**Kick-off memo: upright 150 L compressed air receiver**

Small workshops with a piston compressor need a tank between the compressor and the air main. It evens out the pulses, covers short peaks and lets water settle. We will build an upright receiver and sell it bare. The installer adds the safety valve, gauge, drain and shut-off valve.

**Volume and cost**
- 3,000 a year.
- Works cost of €120 or less, coated and tested.

**Duty**
- 150 L nominal, within 5%.
- 11 bar working pressure, from -10 to +100 °C, to EN 286-1. Every tank gets a water test at 16.5 bar.
- It must still be safe at working pressure after losing 0.5 mm of wall to rust.
- It stands in damp, unheated workshops.
- All condensate should run to the drain.

**Size and handling**
- Floor space 600 x 600 mm, with everything that sticks out of the bare tank.
- 1,350 mm high at most.
- 50 kg empty at most, for two people to carry.
- Before it is anchored, the empty tank must stand a lean of 8° in any direction.

**What it must fit**
- Inlet and outlet: G1/2, in one upright line, so that the pipes run up one wall.
- Drain and safety valve: G3/8. Gauge: G1/4. All ports take parallel fittings to ISO 1179-1.
- 80 mm free under the drain port for the installer's elbow.
- M10 floor anchors, set from marks.
- An earth cable on an M8 bolt.

**Inspection and marking**
- The inside must be open to view near both ends, through clear openings of 50 mm or more.
- The rating plate carries the test record, so it goes on after the test. By then nobody may weld or drill the pressure wall.

Processes and suppliers are open.

# The design

**What the brief loads**

The 11 bar sets the wall, and the water test sets the legs. Full of water, the tank puts 1,500 N of water and about 420 N of steel on the floor. I allow two thirds of yield at working pressure, and no yielding at 16.5 bar. EN 286-1 is stricter at working pressure: at most 0.3 of the tensile strength, or 0.3 x 410 = 123 MPa for the P265GH of shell and heads.

**1. A 440 mm body, between too tall and too wide**

At 350 mm across, 150 L needs about 1,610 mm of bore, which is over the height limit before any legs. At 550 mm, the sockets and plugs bring the width to 607 mm. I take 440 mm outside and 434 mm inside. An 845 mm shell holds 125 L and each head 12.5 L.

**2. Mild steel, 3 mm thick**

Hoop stress at 11 bar is 1.1 x 437 / (2 x 3) = 80 MPa, and 96 MPa once 0.5 mm has rusted away. A 2 mm wall would rust to 1.5 mm and reach 161 MPa, past two thirds of S235's 235 MPa. A 4 mm wall would add about 13 kg and break the mass limit.

I calculate with S235's yield strength throughout. The pressure parts are ordered as P265GH plate and P235GH bar and tube. These are no weaker, and their strength when hot is certified.

**3. Dished heads, one pressing for both ends**

A flat end at two thirds of yield would be about 16 mm thick and weigh 19 kg. Two of those and the 27 kg shell pass 50 kg.

The dished head has a crown radius of 380 mm and a knuckle radius of 68 mm inside. The usual shape factor for these radii is 1.34. If the draw thins the knuckle by 10%, an estimate still to be measured, its stress at 11 bar is 1.1 x 380 x 1.34 / (2 x 2.7) = 104 MPa. That becomes 156 MPa in the water test, and 127 MPa at 11 bar after rust.

Using one pressing top and bottom means a single draw tool for 6,000 heads a year, which serves the cost target.

**4. A joint that backs itself on top, and a plain one below**

Once the second head is on, nobody can weld from inside. A plain butt joint would need a loose backing ring at that end at least, or 3,000 more pieces a year. Instead, the top head's own rim is stepped in by 3.2 mm and enters the shell with 0.4 mm of play on the diameter. The shell's edge stops on the step, and the groove left outside takes the weld. A 15° cone brings the tip down to 429.4 mm, so that the rim finds a shell that is slightly out of round.

At the bottom, such a rim and the shell would form a gutter that keeps about 14 ml from the drain (10 mm² x 1,360 mm), and rust would start there. So the bottom head goes on first, with a plain rim that lies flush with the shell. An expanding ring holds the two in line for tacking. The first run of weld goes in through the open top. It backs the second, which fills a bevel outside the rim. The price is the extra run inside.

**5. Ports kept away from the lengthwise seam**

The seam carries the full hoop stress, so no hole's centre is nearer to it than a quarter turn. The air sockets are 290 and 780 mm above the shell's lower edge. Air enters below and leaves 490 mm higher, while water falls out. The gauge socket is level with the outlet, a quarter turn round, above the rating plate.

Each socket has a spigot that drops into its hole and a shoulder that sets its depth. The two G3/8 sockets sit at the poles of the heads. The drain's spigot is 3 mm long and ends flush inside.

**6. Two sight holes, each replacing the metal it removes**

G2 sockets opposite the air ports, 90 mm from each end of the shell, give a clear opening of about 57 mm. Each needs a 74 mm hole, the largest cut in the shell. The socket's thick wall makes up for it: about 16,600 mm² of pressure area on 316 mm² of metal at 1.1 MPa gives a mean stress near 60 MPa. Local peaks are higher. Standard G2 plugs on fibre rings close them.

**7. Three splayed channel legs**

Three feet do not rock on an uneven floor. The legs lean out 23° to widen the stance against tipping, so each is bent as well as pressed. Its share in the water test is 1,920 / 3 = 640 N.

- A flat 42 x 3 mm strip with that load at the anchor hole, 70 mm out from its top, would see about 700 MPa.
- A channel 42 mm wide, with flanges 39 mm deep at the top, sees 640 x 83 / 2,100 = about 25 MPa.
- The toe alone, loaded at its hole, would see about 200 MPa. So the flanges end in lips that stand on the floor too.

**8. A plate that never touches the pressure wall**

A channel-shaped carrier is welded on before the test. The aluminium rating plate is riveted to it after coating. The 18 mm behind the carrier lets grit and powder in and leaves room for the rivet tails.

**How each piece is made**

- **Shell:** laser-cut flat with its holes, rolled, seam welded and rolled round again. This asks for one thickness and holes well clear of the edges.
- **Heads:** drawn in one stroke, trimmed and pierced; a roller then steps the top head's rim, while the bottom head's is cut shorter and bevelled. This asks for a generous knuckle and a straight skirt.
- **Sockets:** turned and threaded from bar, or from thick tube for G2. The steel must be weldable.
- **Legs:** 9,000 a year carry a progressive die. This asks for bend radii of one thickness and reliefs between toe and lips.
- **Earthing lug, carrier, rating plate:** laser-cut; the carrier is then bent on a brake.
- **Bought:** G2 plugs, fibre rings, blind rivets, welding wire.

**Order of assembly**

1. Roll the shell and weld its seam.
2. Weld in the air, gauge and inspection sockets, with their threads capped.
3. Weld a G3/8 socket into each head, the drain also with a flush run inside.
4. Weld the bottom head to the shell, first inside and then outside, chase the threads and clean the inside.
5. Push in the top head and weld its girth seam.
6. Weld on the legs, earthing lug and plate carrier.
7. Test with water at 16.5 bar, drain and dry.
8. Mask the ports and the lug's eye, blast, powder coat and bake.
9. Fit the rings and plugs, then rivet on the rating plate.

**Check against the brief**

- **Volume:** met, 150 L.
- **11 bar after rust:** missed by calculation at the knuckle, 127 MPa against the 123 MPa of EN 286-1; the shell's 96 MPa passes. The knuckle must keep 2.8 mm after drawing, by a thicker blank or a gentler draw, which gives 122 MPa. Knuckle thinning is to be measured, and the local peaks round the sight holes are to be tested.
- **16.5 bar:** 156 MPa calculated at the knuckle; to be tested on every tank.
- **-10 to +100 °C:** to be confirmed from the steel certificates, and by test for the fibre rings.
- **EN 286-1:** to be tested, by type examination, once the knuckle is thick enough.
- **Floor space:** met, 497 x 463 mm over plugs, sockets and rivet heads.
- **Height:** met, 1,203 mm over the top socket.
- **Mass:** met, about 42.5 kg worked out and 43.5 kg rated.
- **Lean:** met, about 10°. The feet's edge is 124 mm from the axis, less 10 mm because the plugs pull the centre of mass sideways, at a height of about 640 mm.
- **Legs in the water test:** about 25 MPa in the channel. How toe and lips share the load, and the local stress where the legs meet the head, are to be tested.
- **Ports:** met, with inlet and outlet in one upright line, and threads and seal faces to the standard.
- **Room under the drain:** met, 92 mm.
- **Condensate:** met at the bottom joint, but not yet at the shell's sockets. Shell and bottom head are flush inside, but for the inner run of weld. That stands 1.2 mm proud and is 8 mm wide, so its flattest part still falls at 90° - 2 x atan(1.2 / 4) = 57°, and water runs off it to the drain. Drops stay in the G2 sockets' level threads behind the plugs, and in the gaps of up to 0.5 mm round the shell sockets' spigots. Those need longer plugs and a sealing run inside.
- **Sight openings:** met, about 57 mm.
- **Anchors:** met, 13 mm holes on a 435 mm circle. They lie under the body, so the tank is moved aside for drilling.
- **Earth:** met, a 9 mm eye.
- **Rating plate:** met, riveted on after the test.
- **Damp workshop:** the 80 µm powder coat is to be tested. The inside is bare and relies on the rust allowance and regular draining.
- **Cost:** not costed; quotes and shop times must be added up against the €120 before release. The shared pressing, the self-backing top joint and the leg die serve it; the bottom joint's inside run adds to it.

One more trade-off: the inspection socket's shoulder meets the curved shell only above and below. At the sides it stands 3.2 mm off, more than a 3 mm fillet can bridge. So the welder lets the fillet grow from 3 mm high above and below to about 6 mm at the sides.

design.py (build123d, millimetres) builds the pieces and their assembly, and ends with product, the parts list, where each made piece names the folder of its shop programs. Its other words: joins: how the copies of a body hold; order: each copy with the way it comes from, and how far; set: formed after fitting; in_place: wound, tied or threaded where it sits; carries: the load of its use; yearly: how many are made in a year; spec: the ratings, loads, sizes and flows of such a product; fills: oil, gas, sand, potting or vacuum in a vessel, not drawn.

FILE: design.py
"""Vertical compressed air receiver, 150 L, 11 bar: a welded steel vessel on three legs."""
from math import acos, cos, degrees, radians, sin, sqrt, tan

from build123d import *


# Ratings and materials
LITRES = 150
BAR = 11
TEST_WATER = 10 * LITRES  # its weight in the pressure test, N
VESSEL_PLATE = "P265GH"  # shell and heads; the pressure needs 2 mm of wall, and 0.5 is allowed for rust
VESSEL_BAR = "P235GH"  # sockets, hot finished
STEEL = "mild steel S235"
PLATE_ALLOY = "aluminium 5052-H32"
SUBMERGED_ARC_WIRE, MAG_WIRE = "ISO 14171-A S2", "ISO 14341-A G3Si1"
BLUE = "#00719a paint"  # baked powder on the outside only; inside, threads and seal faces stay bare

# Shell
DIAMETER = 440
WALL = 3
SHELL_Z = 225  # lower edge above the floor
SHELL_LENGTH = 845
SEAM_ANGLE = 270
SEAM_GAP = 1  # root gap of the lengthwise weld

# Torispherical heads; radii inside
CROWN_R = 380
KNUCKLE_R = 68
SKIRT = 14  # from the shell's edge to the knuckle
STEP_R = 5  # the top head's step is the groove of its girth weld
LAP = 4  # the stepped-in rim enters the shell and backs the weld
LAP_PLAY = 0.4  # on the diameter; the rim pushes the shell round
LEAD_LENGTH, LEAD_ANGLE = 7, 15  # the rim's entry cone finds a shell that is 1% out of round
BEVEL, LAND = 3.5, 1  # the bottom head's rim is plain, so that no gutter holds water; its land meets the shell's edge
CROWN_HOLE = 22

# Weld beads
SEAM_WIDTH = 8
BEAD_HEIGHT = 1.2
FILLET = 3  # leg of the fillet welds

# Pipe threads to ISO 228: major diameter, pitch
G2 = (59.614, 2.309)
G1_2 = (20.955, 1.814)
G3_8 = (16.662, 1.337)
G1_4 = (13.157, 1.337)

# Sockets, ports to ISO 1179-1: thread, seal face, hole in the wall, spigot's diameter, length outside and inside the shoulder
AIR_SOCKET = dict(thread=G1_2, face=29, hole=25, neck=24.4, out=14, spigot=4)  # as wide as the standard's seal face all along
# Drain and safety valve: flush inside; the seal face stands clear of the weld, and so a little beyond the crown's outline
CROWN_SOCKET = dict(thread=G3_8, face=24, hole=CROWN_HOLE, neck=21.4, out=10, spigot=WALL)
GAUGE_SOCKET = dict(thread=G1_4, face=21, hole=18, neck=17.4, out=12, spigot=4)
# Large sight hole to EN 286-1: the spigot passes the curved wall all round and takes the weld; the shoulder only sets its depth
INSPECTION_SOCKET = dict(thread=G2, face=75, hole=74, neck=73, out=20, spigot=8)
EDGE_BREAK = 0.3
MOUTH_CHAMFER = 0.4

# Inspection plug DIN 910 G2 and its sealing ring DIN 7603 A
PLUG_LENGTH = 20
PLUG_COLLAR_D, PLUG_COLLAR_HEIGHT = 68, 5
PLUG_HEX, PLUG_HEX_HEIGHT = 36, 15
RING_BORE, RING_T = 60, 2.5

# Places on the shell: angles from +X, heights above its lower edge
AIR_ANGLE = 0
INLET_Z = 290
OUTLET_Z = 780
BACK_ANGLE = 90  # gauge, level with the outlet, and rating plate
PLATE_Z = 660
INSPECTION_ANGLE = 180
INSPECTION_INSET = 90  # from each end, so that both heads and all seams can be seen

# Legs
LEG_ANGLES = (90, 210, 330)
LEG_CIRCLE_R = 204  # where the web's outer face meets the floor
LEG_LEAN = 23
LEG_WIDTH = 42
LEG_T = 3
LEG_BEND_R = 3
LEG_GAP = 0.1  # to the head
FLANGE_DEPTH = 20  # at the floor
FLANGE_TAPER = 8
FLANGE_WELD = 35  # length of the bead along its top
RELIEF = 11  # the web's corners begin this far up, so that toe and lips bend freely
TOE_LENGTH = 28
TOE_R = 14
LIP_LENGTH = 7
LIP_CORNER_R = 3
ANCHOR_D = 13  # for an M10 floor anchor that is set from marks, or an M12
ANCHOR_AT = 13.5

# Earthing lug, on the bottom head behind a leg
LUG_ANGLE = 185
LUG_TILT = 21  # from the pole
LUG_WIDTH = 30
LUG_DROP = 30  # to its hole
LUG_T = 3
LUG_HOLE = 9  # for M8

# Rating plate, its carrier and its rivets
PLATE_WIDTH = 100
PLATE_HEIGHT = 60
PLATE_T = 1
PLATE_CORNER_R = 4
CARRIER_WIDTH = 112
CARRIER_HEIGHT = 66
CARRIER_T = 2
CARRIER_BEND_R = 2
CARRIER_STANDOFF = 20  # of its face from the shell, so that grit and powder reach behind it
RIVET_PITCH = 84
PLATE_HOLE = 3.3
CARRIER_HOLE = 3.5  # 3.3 once it is coated
RIVET_D = 3.2  # blind rivet ISO 15977 as set, drawn solid
RIVET_HEAD_D, RIVET_HEAD_HEIGHT, RIVET_HEAD_R = 6.4, 1, 0.8
RIVET_BULB_D, RIVET_BULB_HEIGHT = 4.6, 2.5

# What follows from these; heights on a head count from the shell's edge
R_OUT = DIAMETER / 2
R_IN = R_OUT - WALL
SHELL_TOP = SHELL_Z + SHELL_LENGTH
SEAM_ARC = degrees(SEAM_GAP / R_OUT)
INSPECTION_Z = (INSPECTION_INSET, SHELL_LENGTH - INSPECTION_INSET)
SHELL_PORTS = [(AIR_SOCKET, AIR_ANGLE, INLET_Z), (AIR_SOCKET, AIR_ANGLE, OUTLET_Z), (GAUGE_SOCKET, BACK_ANGLE, OUTLET_Z),
               *((INSPECTION_SOCKET, INSPECTION_ANGLE, z) for z in INSPECTION_Z)]
KNUCKLE_ANGLE = degrees(acos((R_IN - KNUCKLE_R) / (CROWN_R - KNUCKLE_R)))
CROWN_CENTRE = SKIRT - (CROWN_R - KNUCKLE_R) * sin(radians(KNUCKLE_ANGLE))
HEAD_SEAT = CROWN_CENTRE + sqrt((CROWN_R + WALL) ** 2 - (CROWN_HOLE / 2) ** 2)
STEP = WALL + LAP_PLAY / 2
STEP_ANGLE = degrees(acos(1 - STEP / (2 * STEP_R + WALL)))
STEP_FROM = -sqrt(STEP_R**2 - (STEP_R - LAP_PLAY / 2) ** 2)  # the shell's inner edge stops on the step
STEP_TO = STEP_FROM + (2 * STEP_R + WALL) * sin(radians(STEP_ANGLE))
CARRIER_DEPTH = R_OUT + CARRIER_STANDOFF - sqrt(R_OUT**2 - (CARRIER_WIDTH / 2 - CARRIER_T) ** 2)

LEAN, EDGE_LEAN = radians(LEG_LEAN), radians(LEG_LEAN + FLANGE_TAPER)
LEG_CORNER = LEG_BEND_R + LEG_T
WEB_WIDTH = LEG_WIDTH - 2 * LEG_CORNER
WEB_PLANE = Plane(origin=(0, 0, 0), x_dir=(0, 1, 0), z_dir=(cos(LEAN), 0, sin(LEAN)))  # x across, y up the leg, z outward
LIP_FROM = -FLANGE_DEPTH / cos(LEAN) - LEG_CORNER * tan(EDGE_LEAN)
LIP_TO = -LEG_CORNER / cos(LEAN) - LEG_CORNER * tan(LEAN)
LEG_SEAT_CENTRE = Vector(-LEG_CIRCLE_R, 0, SHELL_Z - CROWN_CENTRE)
LEG_SEAT_R = CROWN_R + WALL + LEG_GAP

STANDING = (Align.CENTER, Align.CENTER, Align.MIN)
HANGING = (Align.CENTER, Align.CENTER, Align.MAX)


def on_shell(angle, z, standoff=0):
    """A place on the shell's outside: z outward, y up."""
    return Rot(0, 0, angle) * Plane.YZ.offset(R_OUT + standoff).location * Pos(0, z)


def make_shell():
    with BuildPart() as shell:
        with BuildSketch(Plane.XZ.rotated((0, 0, SEAM_ANGLE + SEAM_ARC / 2))):
            with Locations((R_IN, 0)):
                Rectangle(WALL, SHELL_LENGTH, align=Align.MIN)
        revolve(axis=Axis.Z, revolution_arc=360 - SEAM_ARC)
        for socket, angle, z in SHELL_PORTS:
            with Locations(on_shell(angle, z)):
                Hole(socket["hole"] / 2, depth=R_IN)
    return shell.part


def dish_curves(skin):
    """Crown and knuckle, from the pole down, at skin outside the head's inner face."""
    crown = CenterArc((0, CROWN_CENTRE), CROWN_R + skin, 90, KNUCKLE_ANGLE - 90)
    knuckle = CenterArc((R_IN - KNUCKLE_R, SKIRT), KNUCKLE_R + skin, KNUCKLE_ANGLE, -KNUCKLE_ANGLE)
    return crown, knuckle


def head_curves(skin):
    """The top head's crown, knuckle, skirt, step, rim and entry cone, likewise."""
    crown, knuckle = dish_curves(skin)
    skirt = Line(knuckle @ 1, (R_IN + skin, STEP_TO))
    shoulder = CenterArc((R_IN - STEP_R, STEP_TO), STEP_R + skin, 0, -STEP_ANGLE)
    root = CenterArc((R_OUT - STEP + STEP_R, STEP_FROM), STEP_R + WALL - skin, 180 - STEP_ANGLE, STEP_ANGLE)
    rim = Line(root @ 1, (R_IN - STEP + skin, -LAP))
    turn_in = CenterArc((R_IN - STEP - STEP_R, -LAP), STEP_R + skin, 0, -LEAD_ANGLE)
    cone = PolarLine(turn_in @ 1, LEAD_LENGTH, -90 - LEAD_ANGLE)
    return crown, knuckle, skirt, shoulder, root, rim, turn_in, cone


def make_bottom_head():
    with BuildPart() as head:
        with BuildSketch(Plane.XZ):
            with BuildLine():
                inside, outside = dish_curves(0), dish_curves(WALL)
                Line(inside[0] @ 0, outside[0] @ 0)
                Polyline(inside[1] @ 1, (R_IN, 0), (R_IN + LAND, 0), (R_OUT, BEVEL), outside[1] @ 1)
            make_face()
        revolve(axis=Axis.Z)
        Hole(CROWN_HOLE / 2)
    return head.part


def make_top_head():
    with BuildPart() as head:
        with BuildSketch(Plane.XZ):
            with BuildLine():
                inside, outside = head_curves(0), head_curves(WALL)
                Line(inside[0] @ 0, outside[0] @ 0)
                Line(inside[-1] @ 1, outside[-1] @ 1)
            make_face()
        revolve(axis=Axis.Z)
        Hole(CROWN_HOLE / 2)
    return head.part


def weld_socket(size):
    """The shoulder is at z = 0, and the seal face looks up."""
    bore = size["thread"][0] / 2
    with BuildPart() as socket:
        Cylinder(size["face"] / 2, size["out"], align=STANDING)
        chamfer(socket.edges().sort_by(Axis.Z)[-1], EDGE_BREAK)
        Cylinder(size["neck"] / 2, size["spigot"], align=HANGING)
        with Locations((0, 0, size["out"])):
            CounterSinkHole(bore, bore + MOUTH_CHAMFER, counter_sink_angle=90)
    return socket.part


def make_air_socket():
    return weld_socket(AIR_SOCKET)


def make_crown_socket():
    return weld_socket(CROWN_SOCKET)


def make_gauge_socket():
    return weld_socket(GAUGE_SOCKET)


def make_inspection_socket():
    return weld_socket(INSPECTION_SOCKET)


def make_inspection_plug():
    with BuildPart() as plug:
        with BuildSketch(Plane.XY.offset(PLUG_COLLAR_HEIGHT)):
            RegularPolygon(PLUG_HEX / 2, 6, major_radius=False)
        extrude(amount=PLUG_HEX_HEIGHT)
        Cylinder(PLUG_COLLAR_D / 2, PLUG_COLLAR_HEIGHT, align=STANDING)
        Cylinder(G2[0] / 2, PLUG_LENGTH, align=HANGING)
    return plug.part


def make_sealing_ring():
    with BuildPart() as ring:
        Cylinder(PLUG_COLLAR_D / 2, RING_T, align=STANDING)
        Hole(RING_BORE / 2)
    return ring.part


def make_seam_weld():
    """Fills the shell's root gap, which lies on +X, and stands proud of it."""
    toe = sqrt(R_OUT**2 - (SEAM_WIDTH / 2) ** 2)
    with BuildPart() as bead:
        with BuildSketch():
            with BuildLine():
                cap = ThreePointArc((toe, -SEAM_WIDTH / 2), (R_OUT + BEAD_HEIGHT, 0), (toe, SEAM_WIDTH / 2))
                RadiusArc(cap @ 1, cap @ 0, R_OUT)
            make_face()
            with Locations((R_IN, 0)):
                Rectangle(WALL + BEAD_HEIGHT / 2, R_IN * radians(SEAM_ARC), align=(Align.MIN, Align.CENTER))
        extrude(amount=SHELL_LENGTH)
    return bead.part


def make_girth_weld():
    """Fills the groove between the shell's edge and the top head's step, and stands proud of it."""
    with BuildPart() as bead:
        with BuildSketch(Plane.XZ):
            with BuildLine():
                cap = ThreePointArc((R_OUT, 0), (R_OUT + BEAD_HEIGHT, STEP_TO / 2), (R_OUT, STEP_TO))
                Polyline(cap @ 1, (R_IN - WALL / 2, 0), cap @ 0)
            make_face()
        revolve(axis=Axis.Z)
        add(make_top_head(), mode=Mode.SUBTRACT)
    return bead.part


def make_bottom_weld():
    """Fills the bevel of the bottom head's rim, and stands proud of it."""
    with BuildPart() as bead:
        with BuildSketch(Plane.XZ):
            with BuildLine():
                cap = ThreePointArc((R_OUT, 0), (R_OUT + BEAD_HEIGHT, BEVEL), (R_OUT, 2 * BEVEL))
                Polyline(cap @ 1, (R_OUT, BEVEL), (R_IN + LAND, 0), cap @ 0)
            make_face()
        revolve(axis=Axis.Z)
    return bead.part


def make_inside_weld():
    """The run over the bottom head's joint inside."""
    with BuildPart() as bead:
        with BuildSketch(Plane.XZ):
            with BuildLine():
                cap = ThreePointArc((R_IN, -SEAM_WIDTH / 2), (R_IN - BEAD_HEIGHT, 0), (R_IN, SEAM_WIDTH / 2))
                Line(cap @ 1, cap @ 0)
            make_face()
        revolve(axis=Axis.Z)
    return bead.part


def socket_fillet(size):
    """The fillet round a socket on the shell; it grows at the sides, where the shell falls away."""
    body = size["face"] / 2
    with BuildPart() as bead:
        with BuildSketch(Plane.XZ):
            Polygon((body, -2 * FILLET), (body + 3 * FILLET, -2 * FILLET), (body, FILLET), align=None)
        revolve(axis=Axis.Z)
        with Locations((0, 0, -R_OUT)):
            Cylinder(R_OUT, SHELL_LENGTH, rotation=(90, 0, 0), mode=Mode.SUBTRACT)
    return bead.part


def make_socket_weld():
    return socket_fillet(AIR_SOCKET)


def make_inspection_weld():
    return socket_fillet(INSPECTION_SOCKET)


def leg_bend(quarter):
    """Section of a right-angle bend in a leg, about its centre."""
    Circle(LEG_CORNER)
    Circle(LEG_BEND_R, mode=Mode.SUBTRACT)
    Rectangle(LEG_CORNER, LEG_CORNER, align=quarter, mode=Mode.INTERSECT)


def make_leg():
    """A tapered channel. The origin is where the web's outer face meets the floor, and +X points outward."""
    rise = SHELL_Z - LEG_CORNER
    corner_start = WEB_PLANE.from_local_coords((WEB_WIDTH / 2, RELIEF, -LEG_CORNER))
    with BuildPart() as leg:
        # Web and toe
        with BuildSketch(Plane.XZ):
            with BuildLine():
                FilletPolyline((TOE_LENGTH, LEG_T), (-LEG_T * tan(LEAN), LEG_T), (-SHELL_Z * tan(LEAN), SHELL_Z), radius=LEG_BEND_R)
                offset(amount=LEG_T, side=Side.LEFT)
            make_face()
        extrude(amount=WEB_WIDTH / 2, both=True)
        fillet(leg.edges().filter_by(Axis.Z).group_by(Axis.X)[-1], TOE_R)
        with Locations((ANCHOR_AT, 0, LEG_T)):
            Hole(ANCHOR_D / 2, depth=LEG_T)
        # Corner and flange
        with BuildSketch(Plane(corner_start, x_dir=WEB_PLANE.z_dir, z_dir=WEB_PLANE.y_dir)):
            leg_bend(Align.MIN)
        extrude(amount=rise)
        with BuildSketch(Plane.XZ.offset(-LEG_WIDTH / 2)):
            Polygon((LIP_FROM, LEG_CORNER), (LIP_TO, LEG_CORNER),
                    (LIP_TO - rise * tan(LEAN), SHELL_Z), (LIP_FROM - rise * tan(EDGE_LEAN), SHELL_Z), align=None)
        extrude(amount=LEG_T)
        # Lip
        with BuildSketch(Plane.YZ.offset(LIP_FROM)):
            with Locations((LEG_WIDTH / 2 + LEG_BEND_R, LEG_CORNER)):
                leg_bend(Align.MAX)
            with Locations((LEG_WIDTH / 2 + LEG_BEND_R, 0)):
                Rectangle(LIP_LENGTH - LEG_BEND_R, LEG_T, align=Align.MIN)
        extrude(amount=LIP_TO - LIP_FROM)
        fillet(leg.edges().filter_by(Axis.Z).group_by(Axis.Y)[-1], LIP_CORNER_R)
        mirror(about=Plane.XZ)
        # Seat for the bottom head's crown
        with Locations(LEG_SEAT_CENTRE):
            Sphere(LEG_SEAT_R, mode=Mode.SUBTRACT)
    return leg.part


def make_leg_weld():
    """The fillet round the outside of a leg's top."""
    seat, side = WEB_PLANE.to_local_coords(LEG_SEAT_CENTRE), LEG_WIDTH / 2
    corners = [WEB_PLANE.from_local_coords((x, seat.Y - sqrt(LEG_SEAT_R**2 - x**2 - (seat.Z + depth) ** 2), -depth))
               for x, depth in ((-side, FLANGE_WELD), (-side, 0), (side, 0), (side, FLANGE_WELD))]
    with BuildPart() as bead:
        with BuildLine() as path:
            FilletPolyline(corners, radius=LEG_CORNER)
        with BuildSketch(Plane(path.line @ 0, z_dir=path.line % 0)):
            Circle(FILLET)
        sweep()
        with BuildSketch(Plane((0, 0, 0), x_dir=WEB_PLANE.z_dir, z_dir=WEB_PLANE.y_dir)):
            RectangleRounded(2 * FLANGE_WELD, LEG_WIDTH, LEG_CORNER, align=(Align.MAX, Align.CENTER))
        extrude(amount=SHELL_Z, mode=Mode.SUBTRACT)
        with Locations(LEG_SEAT_CENTRE):
            Sphere(CROWN_R + WALL, mode=Mode.SUBTRACT)
    return bead.part


def make_earthing_lug():
    """It hangs from the head along -Y."""
    with BuildPart() as lug:
        with BuildSketch():
            Rectangle(LUG_WIDTH, LUG_DROP, align=(Align.CENTER, Align.MAX))
            with Locations((0, -LUG_DROP)):
                Circle(LUG_WIDTH / 2)
                Circle(LUG_HOLE / 2, mode=Mode.SUBTRACT)
        extrude(amount=LUG_T / 2, both=True)
    return lug.part


def make_plate_carrier():
    """A shallow channel that stands on the shell on both edges; its face is at z = 0."""
    x = CARRIER_WIDTH / 2
    with BuildPart() as carrier:
        with BuildSketch(Plane.XZ):
            with BuildLine():
                FilletPolyline((-x, -CARRIER_DEPTH), (-x, 0), (x, 0), (x, -CARRIER_DEPTH), radius=CARRIER_BEND_R + CARRIER_T)
                offset(amount=CARRIER_T, side=Side.RIGHT)
            make_face()
        extrude(amount=CARRIER_HEIGHT / 2, both=True)
        with GridLocations(RIVET_PITCH, 0, 2, 1):
            Hole(CARRIER_HOLE / 2)
    return carrier.part


def make_rating_plate():
    with BuildPart() as plate:
        with BuildSketch():
            RectangleRounded(PLATE_WIDTH, PLATE_HEIGHT, PLATE_CORNER_R)
            with GridLocations(RIVET_PITCH, 0, 2, 1):
                Circle(PLATE_HOLE / 2, mode=Mode.SUBTRACT)
        extrude(amount=PLATE_T)
    return plate.part


def make_rivet():
    grip = PLATE_T + CARRIER_T
    with BuildPart() as rivet:
        Cylinder(RIVET_HEAD_D / 2, RIVET_HEAD_HEIGHT, align=STANDING)
        fillet(rivet.edges().sort_by(Axis.Z)[-1], RIVET_HEAD_R)
        Cylinder(RIVET_D / 2, grip, align=HANGING)
        with Locations((0, 0, -grip)):
            Cylinder(RIVET_BULB_D / 2, RIVET_BULB_HEIGHT, align=HANGING)
    return rivet.part


if __name__ == "__main__":
    leg, rivet = make_leg(), make_rivet()
    air_socket, crown_socket, inspection_socket = make_air_socket(), make_crown_socket(), make_inspection_socket()
    plug, ring = make_inspection_plug(), make_sealing_ring()
    socket_weld, inspection_weld, leg_weld = make_socket_weld(), make_inspection_weld(), make_leg_weld()
    bottom, top = Pos(0, 0, SHELL_Z) * Rot(180, 0, 0), Pos(0, 0, SHELL_TOP)
    air_ports = [on_shell(AIR_ANGLE, SHELL_Z + z) for z in (INLET_Z, OUTLET_Z)]
    sight_holes = [on_shell(INSPECTION_ANGLE, SHELL_Z + z) for z in INSPECTION_Z]
    feet = [Rot(0, 0, angle) * Pos(LEG_CIRCLE_R, 0, 0) for angle in LEG_ANGLES]
    lug = Pos(0, 0, SHELL_Z - CROWN_CENTRE) * Rot(0, 0, LUG_ANGLE) * Rot(90, 0, LUG_TILT) * Pos(0, -CROWN_R - WALL)
    plate = on_shell(BACK_ANGLE, SHELL_Z + PLATE_Z, CARRIER_STANDOFF)
    assembly = Compound(children=[
        Pos(0, 0, SHELL_Z) * make_shell(),  # Shell-1
        bottom * make_bottom_head(),  # Bottom head-1
        top * make_top_head(),  # Top head-1
        *[place * air_socket for place in air_ports],  # Air socket
        on_shell(BACK_ANGLE, SHELL_Z + OUTLET_Z) * make_gauge_socket(),  # Gauge socket-1
        bottom * Pos(0, 0, HEAD_SEAT) * crown_socket,  # Drain socket-1
        top * Pos(0, 0, HEAD_SEAT) * crown_socket,  # Valve socket-1
        *[place * inspection_socket for place in sight_holes],  # Inspection socket
        *[place * Pos(0, 0, INSPECTION_SOCKET["out"]) * ring for place in sight_holes],  # Sealing ring
        *[place * Pos(0, 0, INSPECTION_SOCKET["out"] + RING_T) * plug for place in sight_holes],  # Inspection plug
        Pos(0, 0, SHELL_Z) * Rot(0, 0, SEAM_ANGLE) * make_seam_weld(),  # Seam weld-1
        top * make_girth_weld(),  # Girth weld-1
        bottom * make_bottom_weld(),  # Bottom weld-1
        bottom * make_inside_weld(),  # Inside weld-1
        *[place * socket_weld for place in air_ports],  # Socket weld
        *[place * inspection_weld for place in sight_holes],  # Inspection weld
        *[place * leg for place in feet],  # Leg
        *[place * leg_weld for place in feet],  # Leg weld
        lug * make_earthing_lug(),  # Earthing lug-1
        plate * make_plate_carrier(),  # Plate carrier-1
        plate * make_rating_plate(),  # Rating plate-1
        *[plate * Pos(side * RIVET_PITCH / 2, 0, PLATE_T) * rivet for side in (-1, 1)],  # Rivet
    ])


def made(folder, material, finish=BLUE):
    return {"folder": folder, "material": material, "finish": finish}


def made_socket(folder, size):
    d, pitch = size["thread"]
    thread = {"male": False, "d": d, "pitch": pitch, "from": [0, 0, size["out"]], "to": [0, 0, -size["spigot"]]}
    return {**made(folder, STEEL), "threads": [thread]}


def weld_metal(wire):
    """A bead is bought as wire, and runs molten into its joint."""
    return {"bought": f"welding wire {wire}", "material": STEEL, "finish": BLUE}


UP, DOWN, RIGHT, LEFT, BACK = [0, 0, 1], [0, 0, -1], [1, 0, 0], [-1, 0, 0], [0, 1, 0]
MOUTH_X = R_OUT + AIR_SOCKET["out"] / 2

product = {
    "name": f"Vertical compressed air receiver, {LITRES} L, {BAR} bar",
    "yearly": 3000,
    "pieces": {
        "Shell": made("shell", STEEL),
        "Bottom head": made("bottom_head", STEEL),
        "Top head": made("top_head", STEEL),
        "Air socket": made_socket("air_socket", AIR_SOCKET),
        "Gauge socket": made_socket("gauge_socket", GAUGE_SOCKET),
        "Drain socket": made_socket("crown_socket", CROWN_SOCKET),
        "Valve socket": made_socket("crown_socket", CROWN_SOCKET),
        "Inspection socket": made_socket("inspection_socket", INSPECTION_SOCKET),
        "Inspection plug": {"bought": "screw plug DIN 910 G2 A", "material": STEEL, "finish": "zinc steel",
                            "threads": [{"male": True, "d": G2[0], "pitch": G2[1], "from": [0, 0, 0], "to": [0, 0, -PLUG_LENGTH]}]},
        "Sealing ring": {"bought": "sealing ring DIN 7603 A 60x68", "material": "vulcanised fibre", "finish": "#8a3324 plastic", "grams": 3},
        "Seam weld": weld_metal(SUBMERGED_ARC_WIRE),
        "Girth weld": weld_metal(SUBMERGED_ARC_WIRE),
        "Bottom weld": weld_metal(SUBMERGED_ARC_WIRE),
        "Inside weld": {**weld_metal(MAG_WIRE), "finish": "steel"},
        "Socket weld": weld_metal(MAG_WIRE),
        "Inspection weld": weld_metal(MAG_WIRE),
        "Leg weld": weld_metal(MAG_WIRE),
        "Leg": made("leg", STEEL),
        "Earthing lug": made("earthing_lug", STEEL),
        "Plate carrier": made("plate_carrier", STEEL),
        "Rating plate": made("rating_plate", PLATE_ALLOY, "aluminium"),
        "Rivet": {"bought": "blind rivet ISO 15977 3.2x6", "material": "aluminium", "finish": "aluminium", "grams": 0.3, "set": True},
    },
    "joins": [
        # Lengthwise and girth seams: submerged arc; the top head's stepped rim backs its seam, and a MAG run inside, made first, backs the bottom head's
        ["Seam weld-1", "Shell-1", "weld"],
        *[[piece, "Shell-1", "weld"] for piece in ("Bottom head-1", "Bottom weld-1", "Inside weld-1", "Top head-1", "Girth weld-1")],
        # MAG fillets; those of the sockets run all round and seal. Beads are drawn on the air and inspection sockets and legs only
        *[[piece, "Shell-1", "weld"] for n in (1, 2)
          for piece in (f"Air socket-{n}", f"Socket weld-{n}", f"Inspection socket-{n}", f"Inspection weld-{n}")],
        ["Gauge socket-1", "Shell-1", "weld"], ["Valve socket-1", "Top head-1", "weld"],
        ["Drain socket-1", "Bottom head-1", "weld"],  # also sealed by a flush run inside, so that no water stands round its spigot
        *[[piece, "Bottom head-1", "weld"] for n in (1, 2, 3) for piece in (f"Leg-{n}", f"Leg weld-{n}")],
        ["Earthing lug-1", "Bottom head-1", "weld"],
        ["Plate carrier-1", "Shell-1", "weld"],
        # Blind rivets: the mandrel upsets each behind the carrier, and the head clamps the rating plate
        *[[f"Rivet-{n}", "Plate carrier-1", "stake"] for n in (1, 2)],
    ],
    "order": [
        {"put": ["Shell-1"]},
        {"put": ["Seam weld-1"], "in_place": "poured"},
        {"put": ["Air socket-1", "Air socket-2"], "from": RIGHT, "travel": 20},
        {"put": ["Socket weld-1", "Socket weld-2"], "in_place": "poured"},
        {"put": ["Gauge socket-1"], "from": BACK, "travel": 20},
        {"put": ["Inspection socket-1", "Inspection socket-2"], "from": LEFT, "travel": 20},
        {"put": ["Inspection weld-1", "Inspection weld-2"], "in_place": "poured"},
        {"group": "bottom end", "steps": [{"put": ["Bottom head-1"]}, {"put": ["Drain socket-1"], "from": DOWN, "travel": 20}]},
        {"group": "top end", "steps": [{"put": ["Top head-1"]}, {"put": ["Valve socket-1"], "from": UP, "travel": 20}]},
        {"put": ["@bottom end"], "from": DOWN, "travel": 30},
        {"put": ["Bottom weld-1", "Inside weld-1"], "in_place": "poured"},  # the inside run goes in first, through the open top, and backs the outer one
        # Copper caps shield threads and seal faces from the arc; the threads are chased by hand and the inside is cleaned while the top is still open
        {"put": ["@top end"], "from": UP, "travel": 30},
        {"put": ["Girth weld-1"], "in_place": "poured"},
        {"put": ["Leg-1", "Leg-2", "Leg-3"], "from": DOWN, "travel": 40},
        {"put": ["Leg weld-1", "Leg weld-2", "Leg weld-3"], "in_place": "poured"},
        {"put": ["Earthing lug-1"], "from": DOWN, "travel": 40},
        {"put": ["Plate carrier-1"], "from": BACK, "travel": 30},
        # Here the weldment is tested with water, dried and coated
        {"put": ["Sealing ring-1", "Sealing ring-2"], "from": LEFT, "travel": 20},
        {"put": ["Inspection plug-1", "Inspection plug-2"], "from": LEFT, "travel": 30},
        {"put": ["Rating plate-1"], "from": BACK, "travel": 20},
        {"put": ["Rivet-1", "Rivet-2"], "from": BACK, "travel": 20},
    ],
    "fills": [{"in": "Shell-1", "of": "compressed air", "litres": LITRES}],
    "carries": [{"on": ["Leg-1", "Leg-2", "Leg-3"], "newtons": TEST_WATER}],  # the water bears on them through the bottom head
    "spec": {
        "size": [None, None, 1200],
        "grams": 43500,  # the rated mass; the pieces with their coat weigh 42.5 kg
        "loads": [*({"in": wall, "bar": BAR} for wall in ("Shell-1", "Bottom head-1", "Top head-1")),
                  {"on": "Bottom head-1", "newtons": TEST_WATER, "way": DOWN, "at": [0, 0, SHELL_Z - HEAD_SEAT + WALL]}],
        "mates": [["Air socket-1", "G1/2 port"], ["Air socket-2", "G1/2 port"], ["Drain socket-1", "G3/8 port"],
                  ["Valve socket-1", "G3/8 port"], ["Gauge socket-1", "G1/4 port"]],
        # The five service ports are sold open; the installer's safety valve, gauge and drain valve shut the other three
        "flows": [{"of": "air", "bar": BAR, "in": [MOUTH_X, 0, SHELL_Z + INLET_Z], "out": [MOUTH_X, 0, SHELL_Z + OUTLET_Z], "bore": 18}],
    },
}
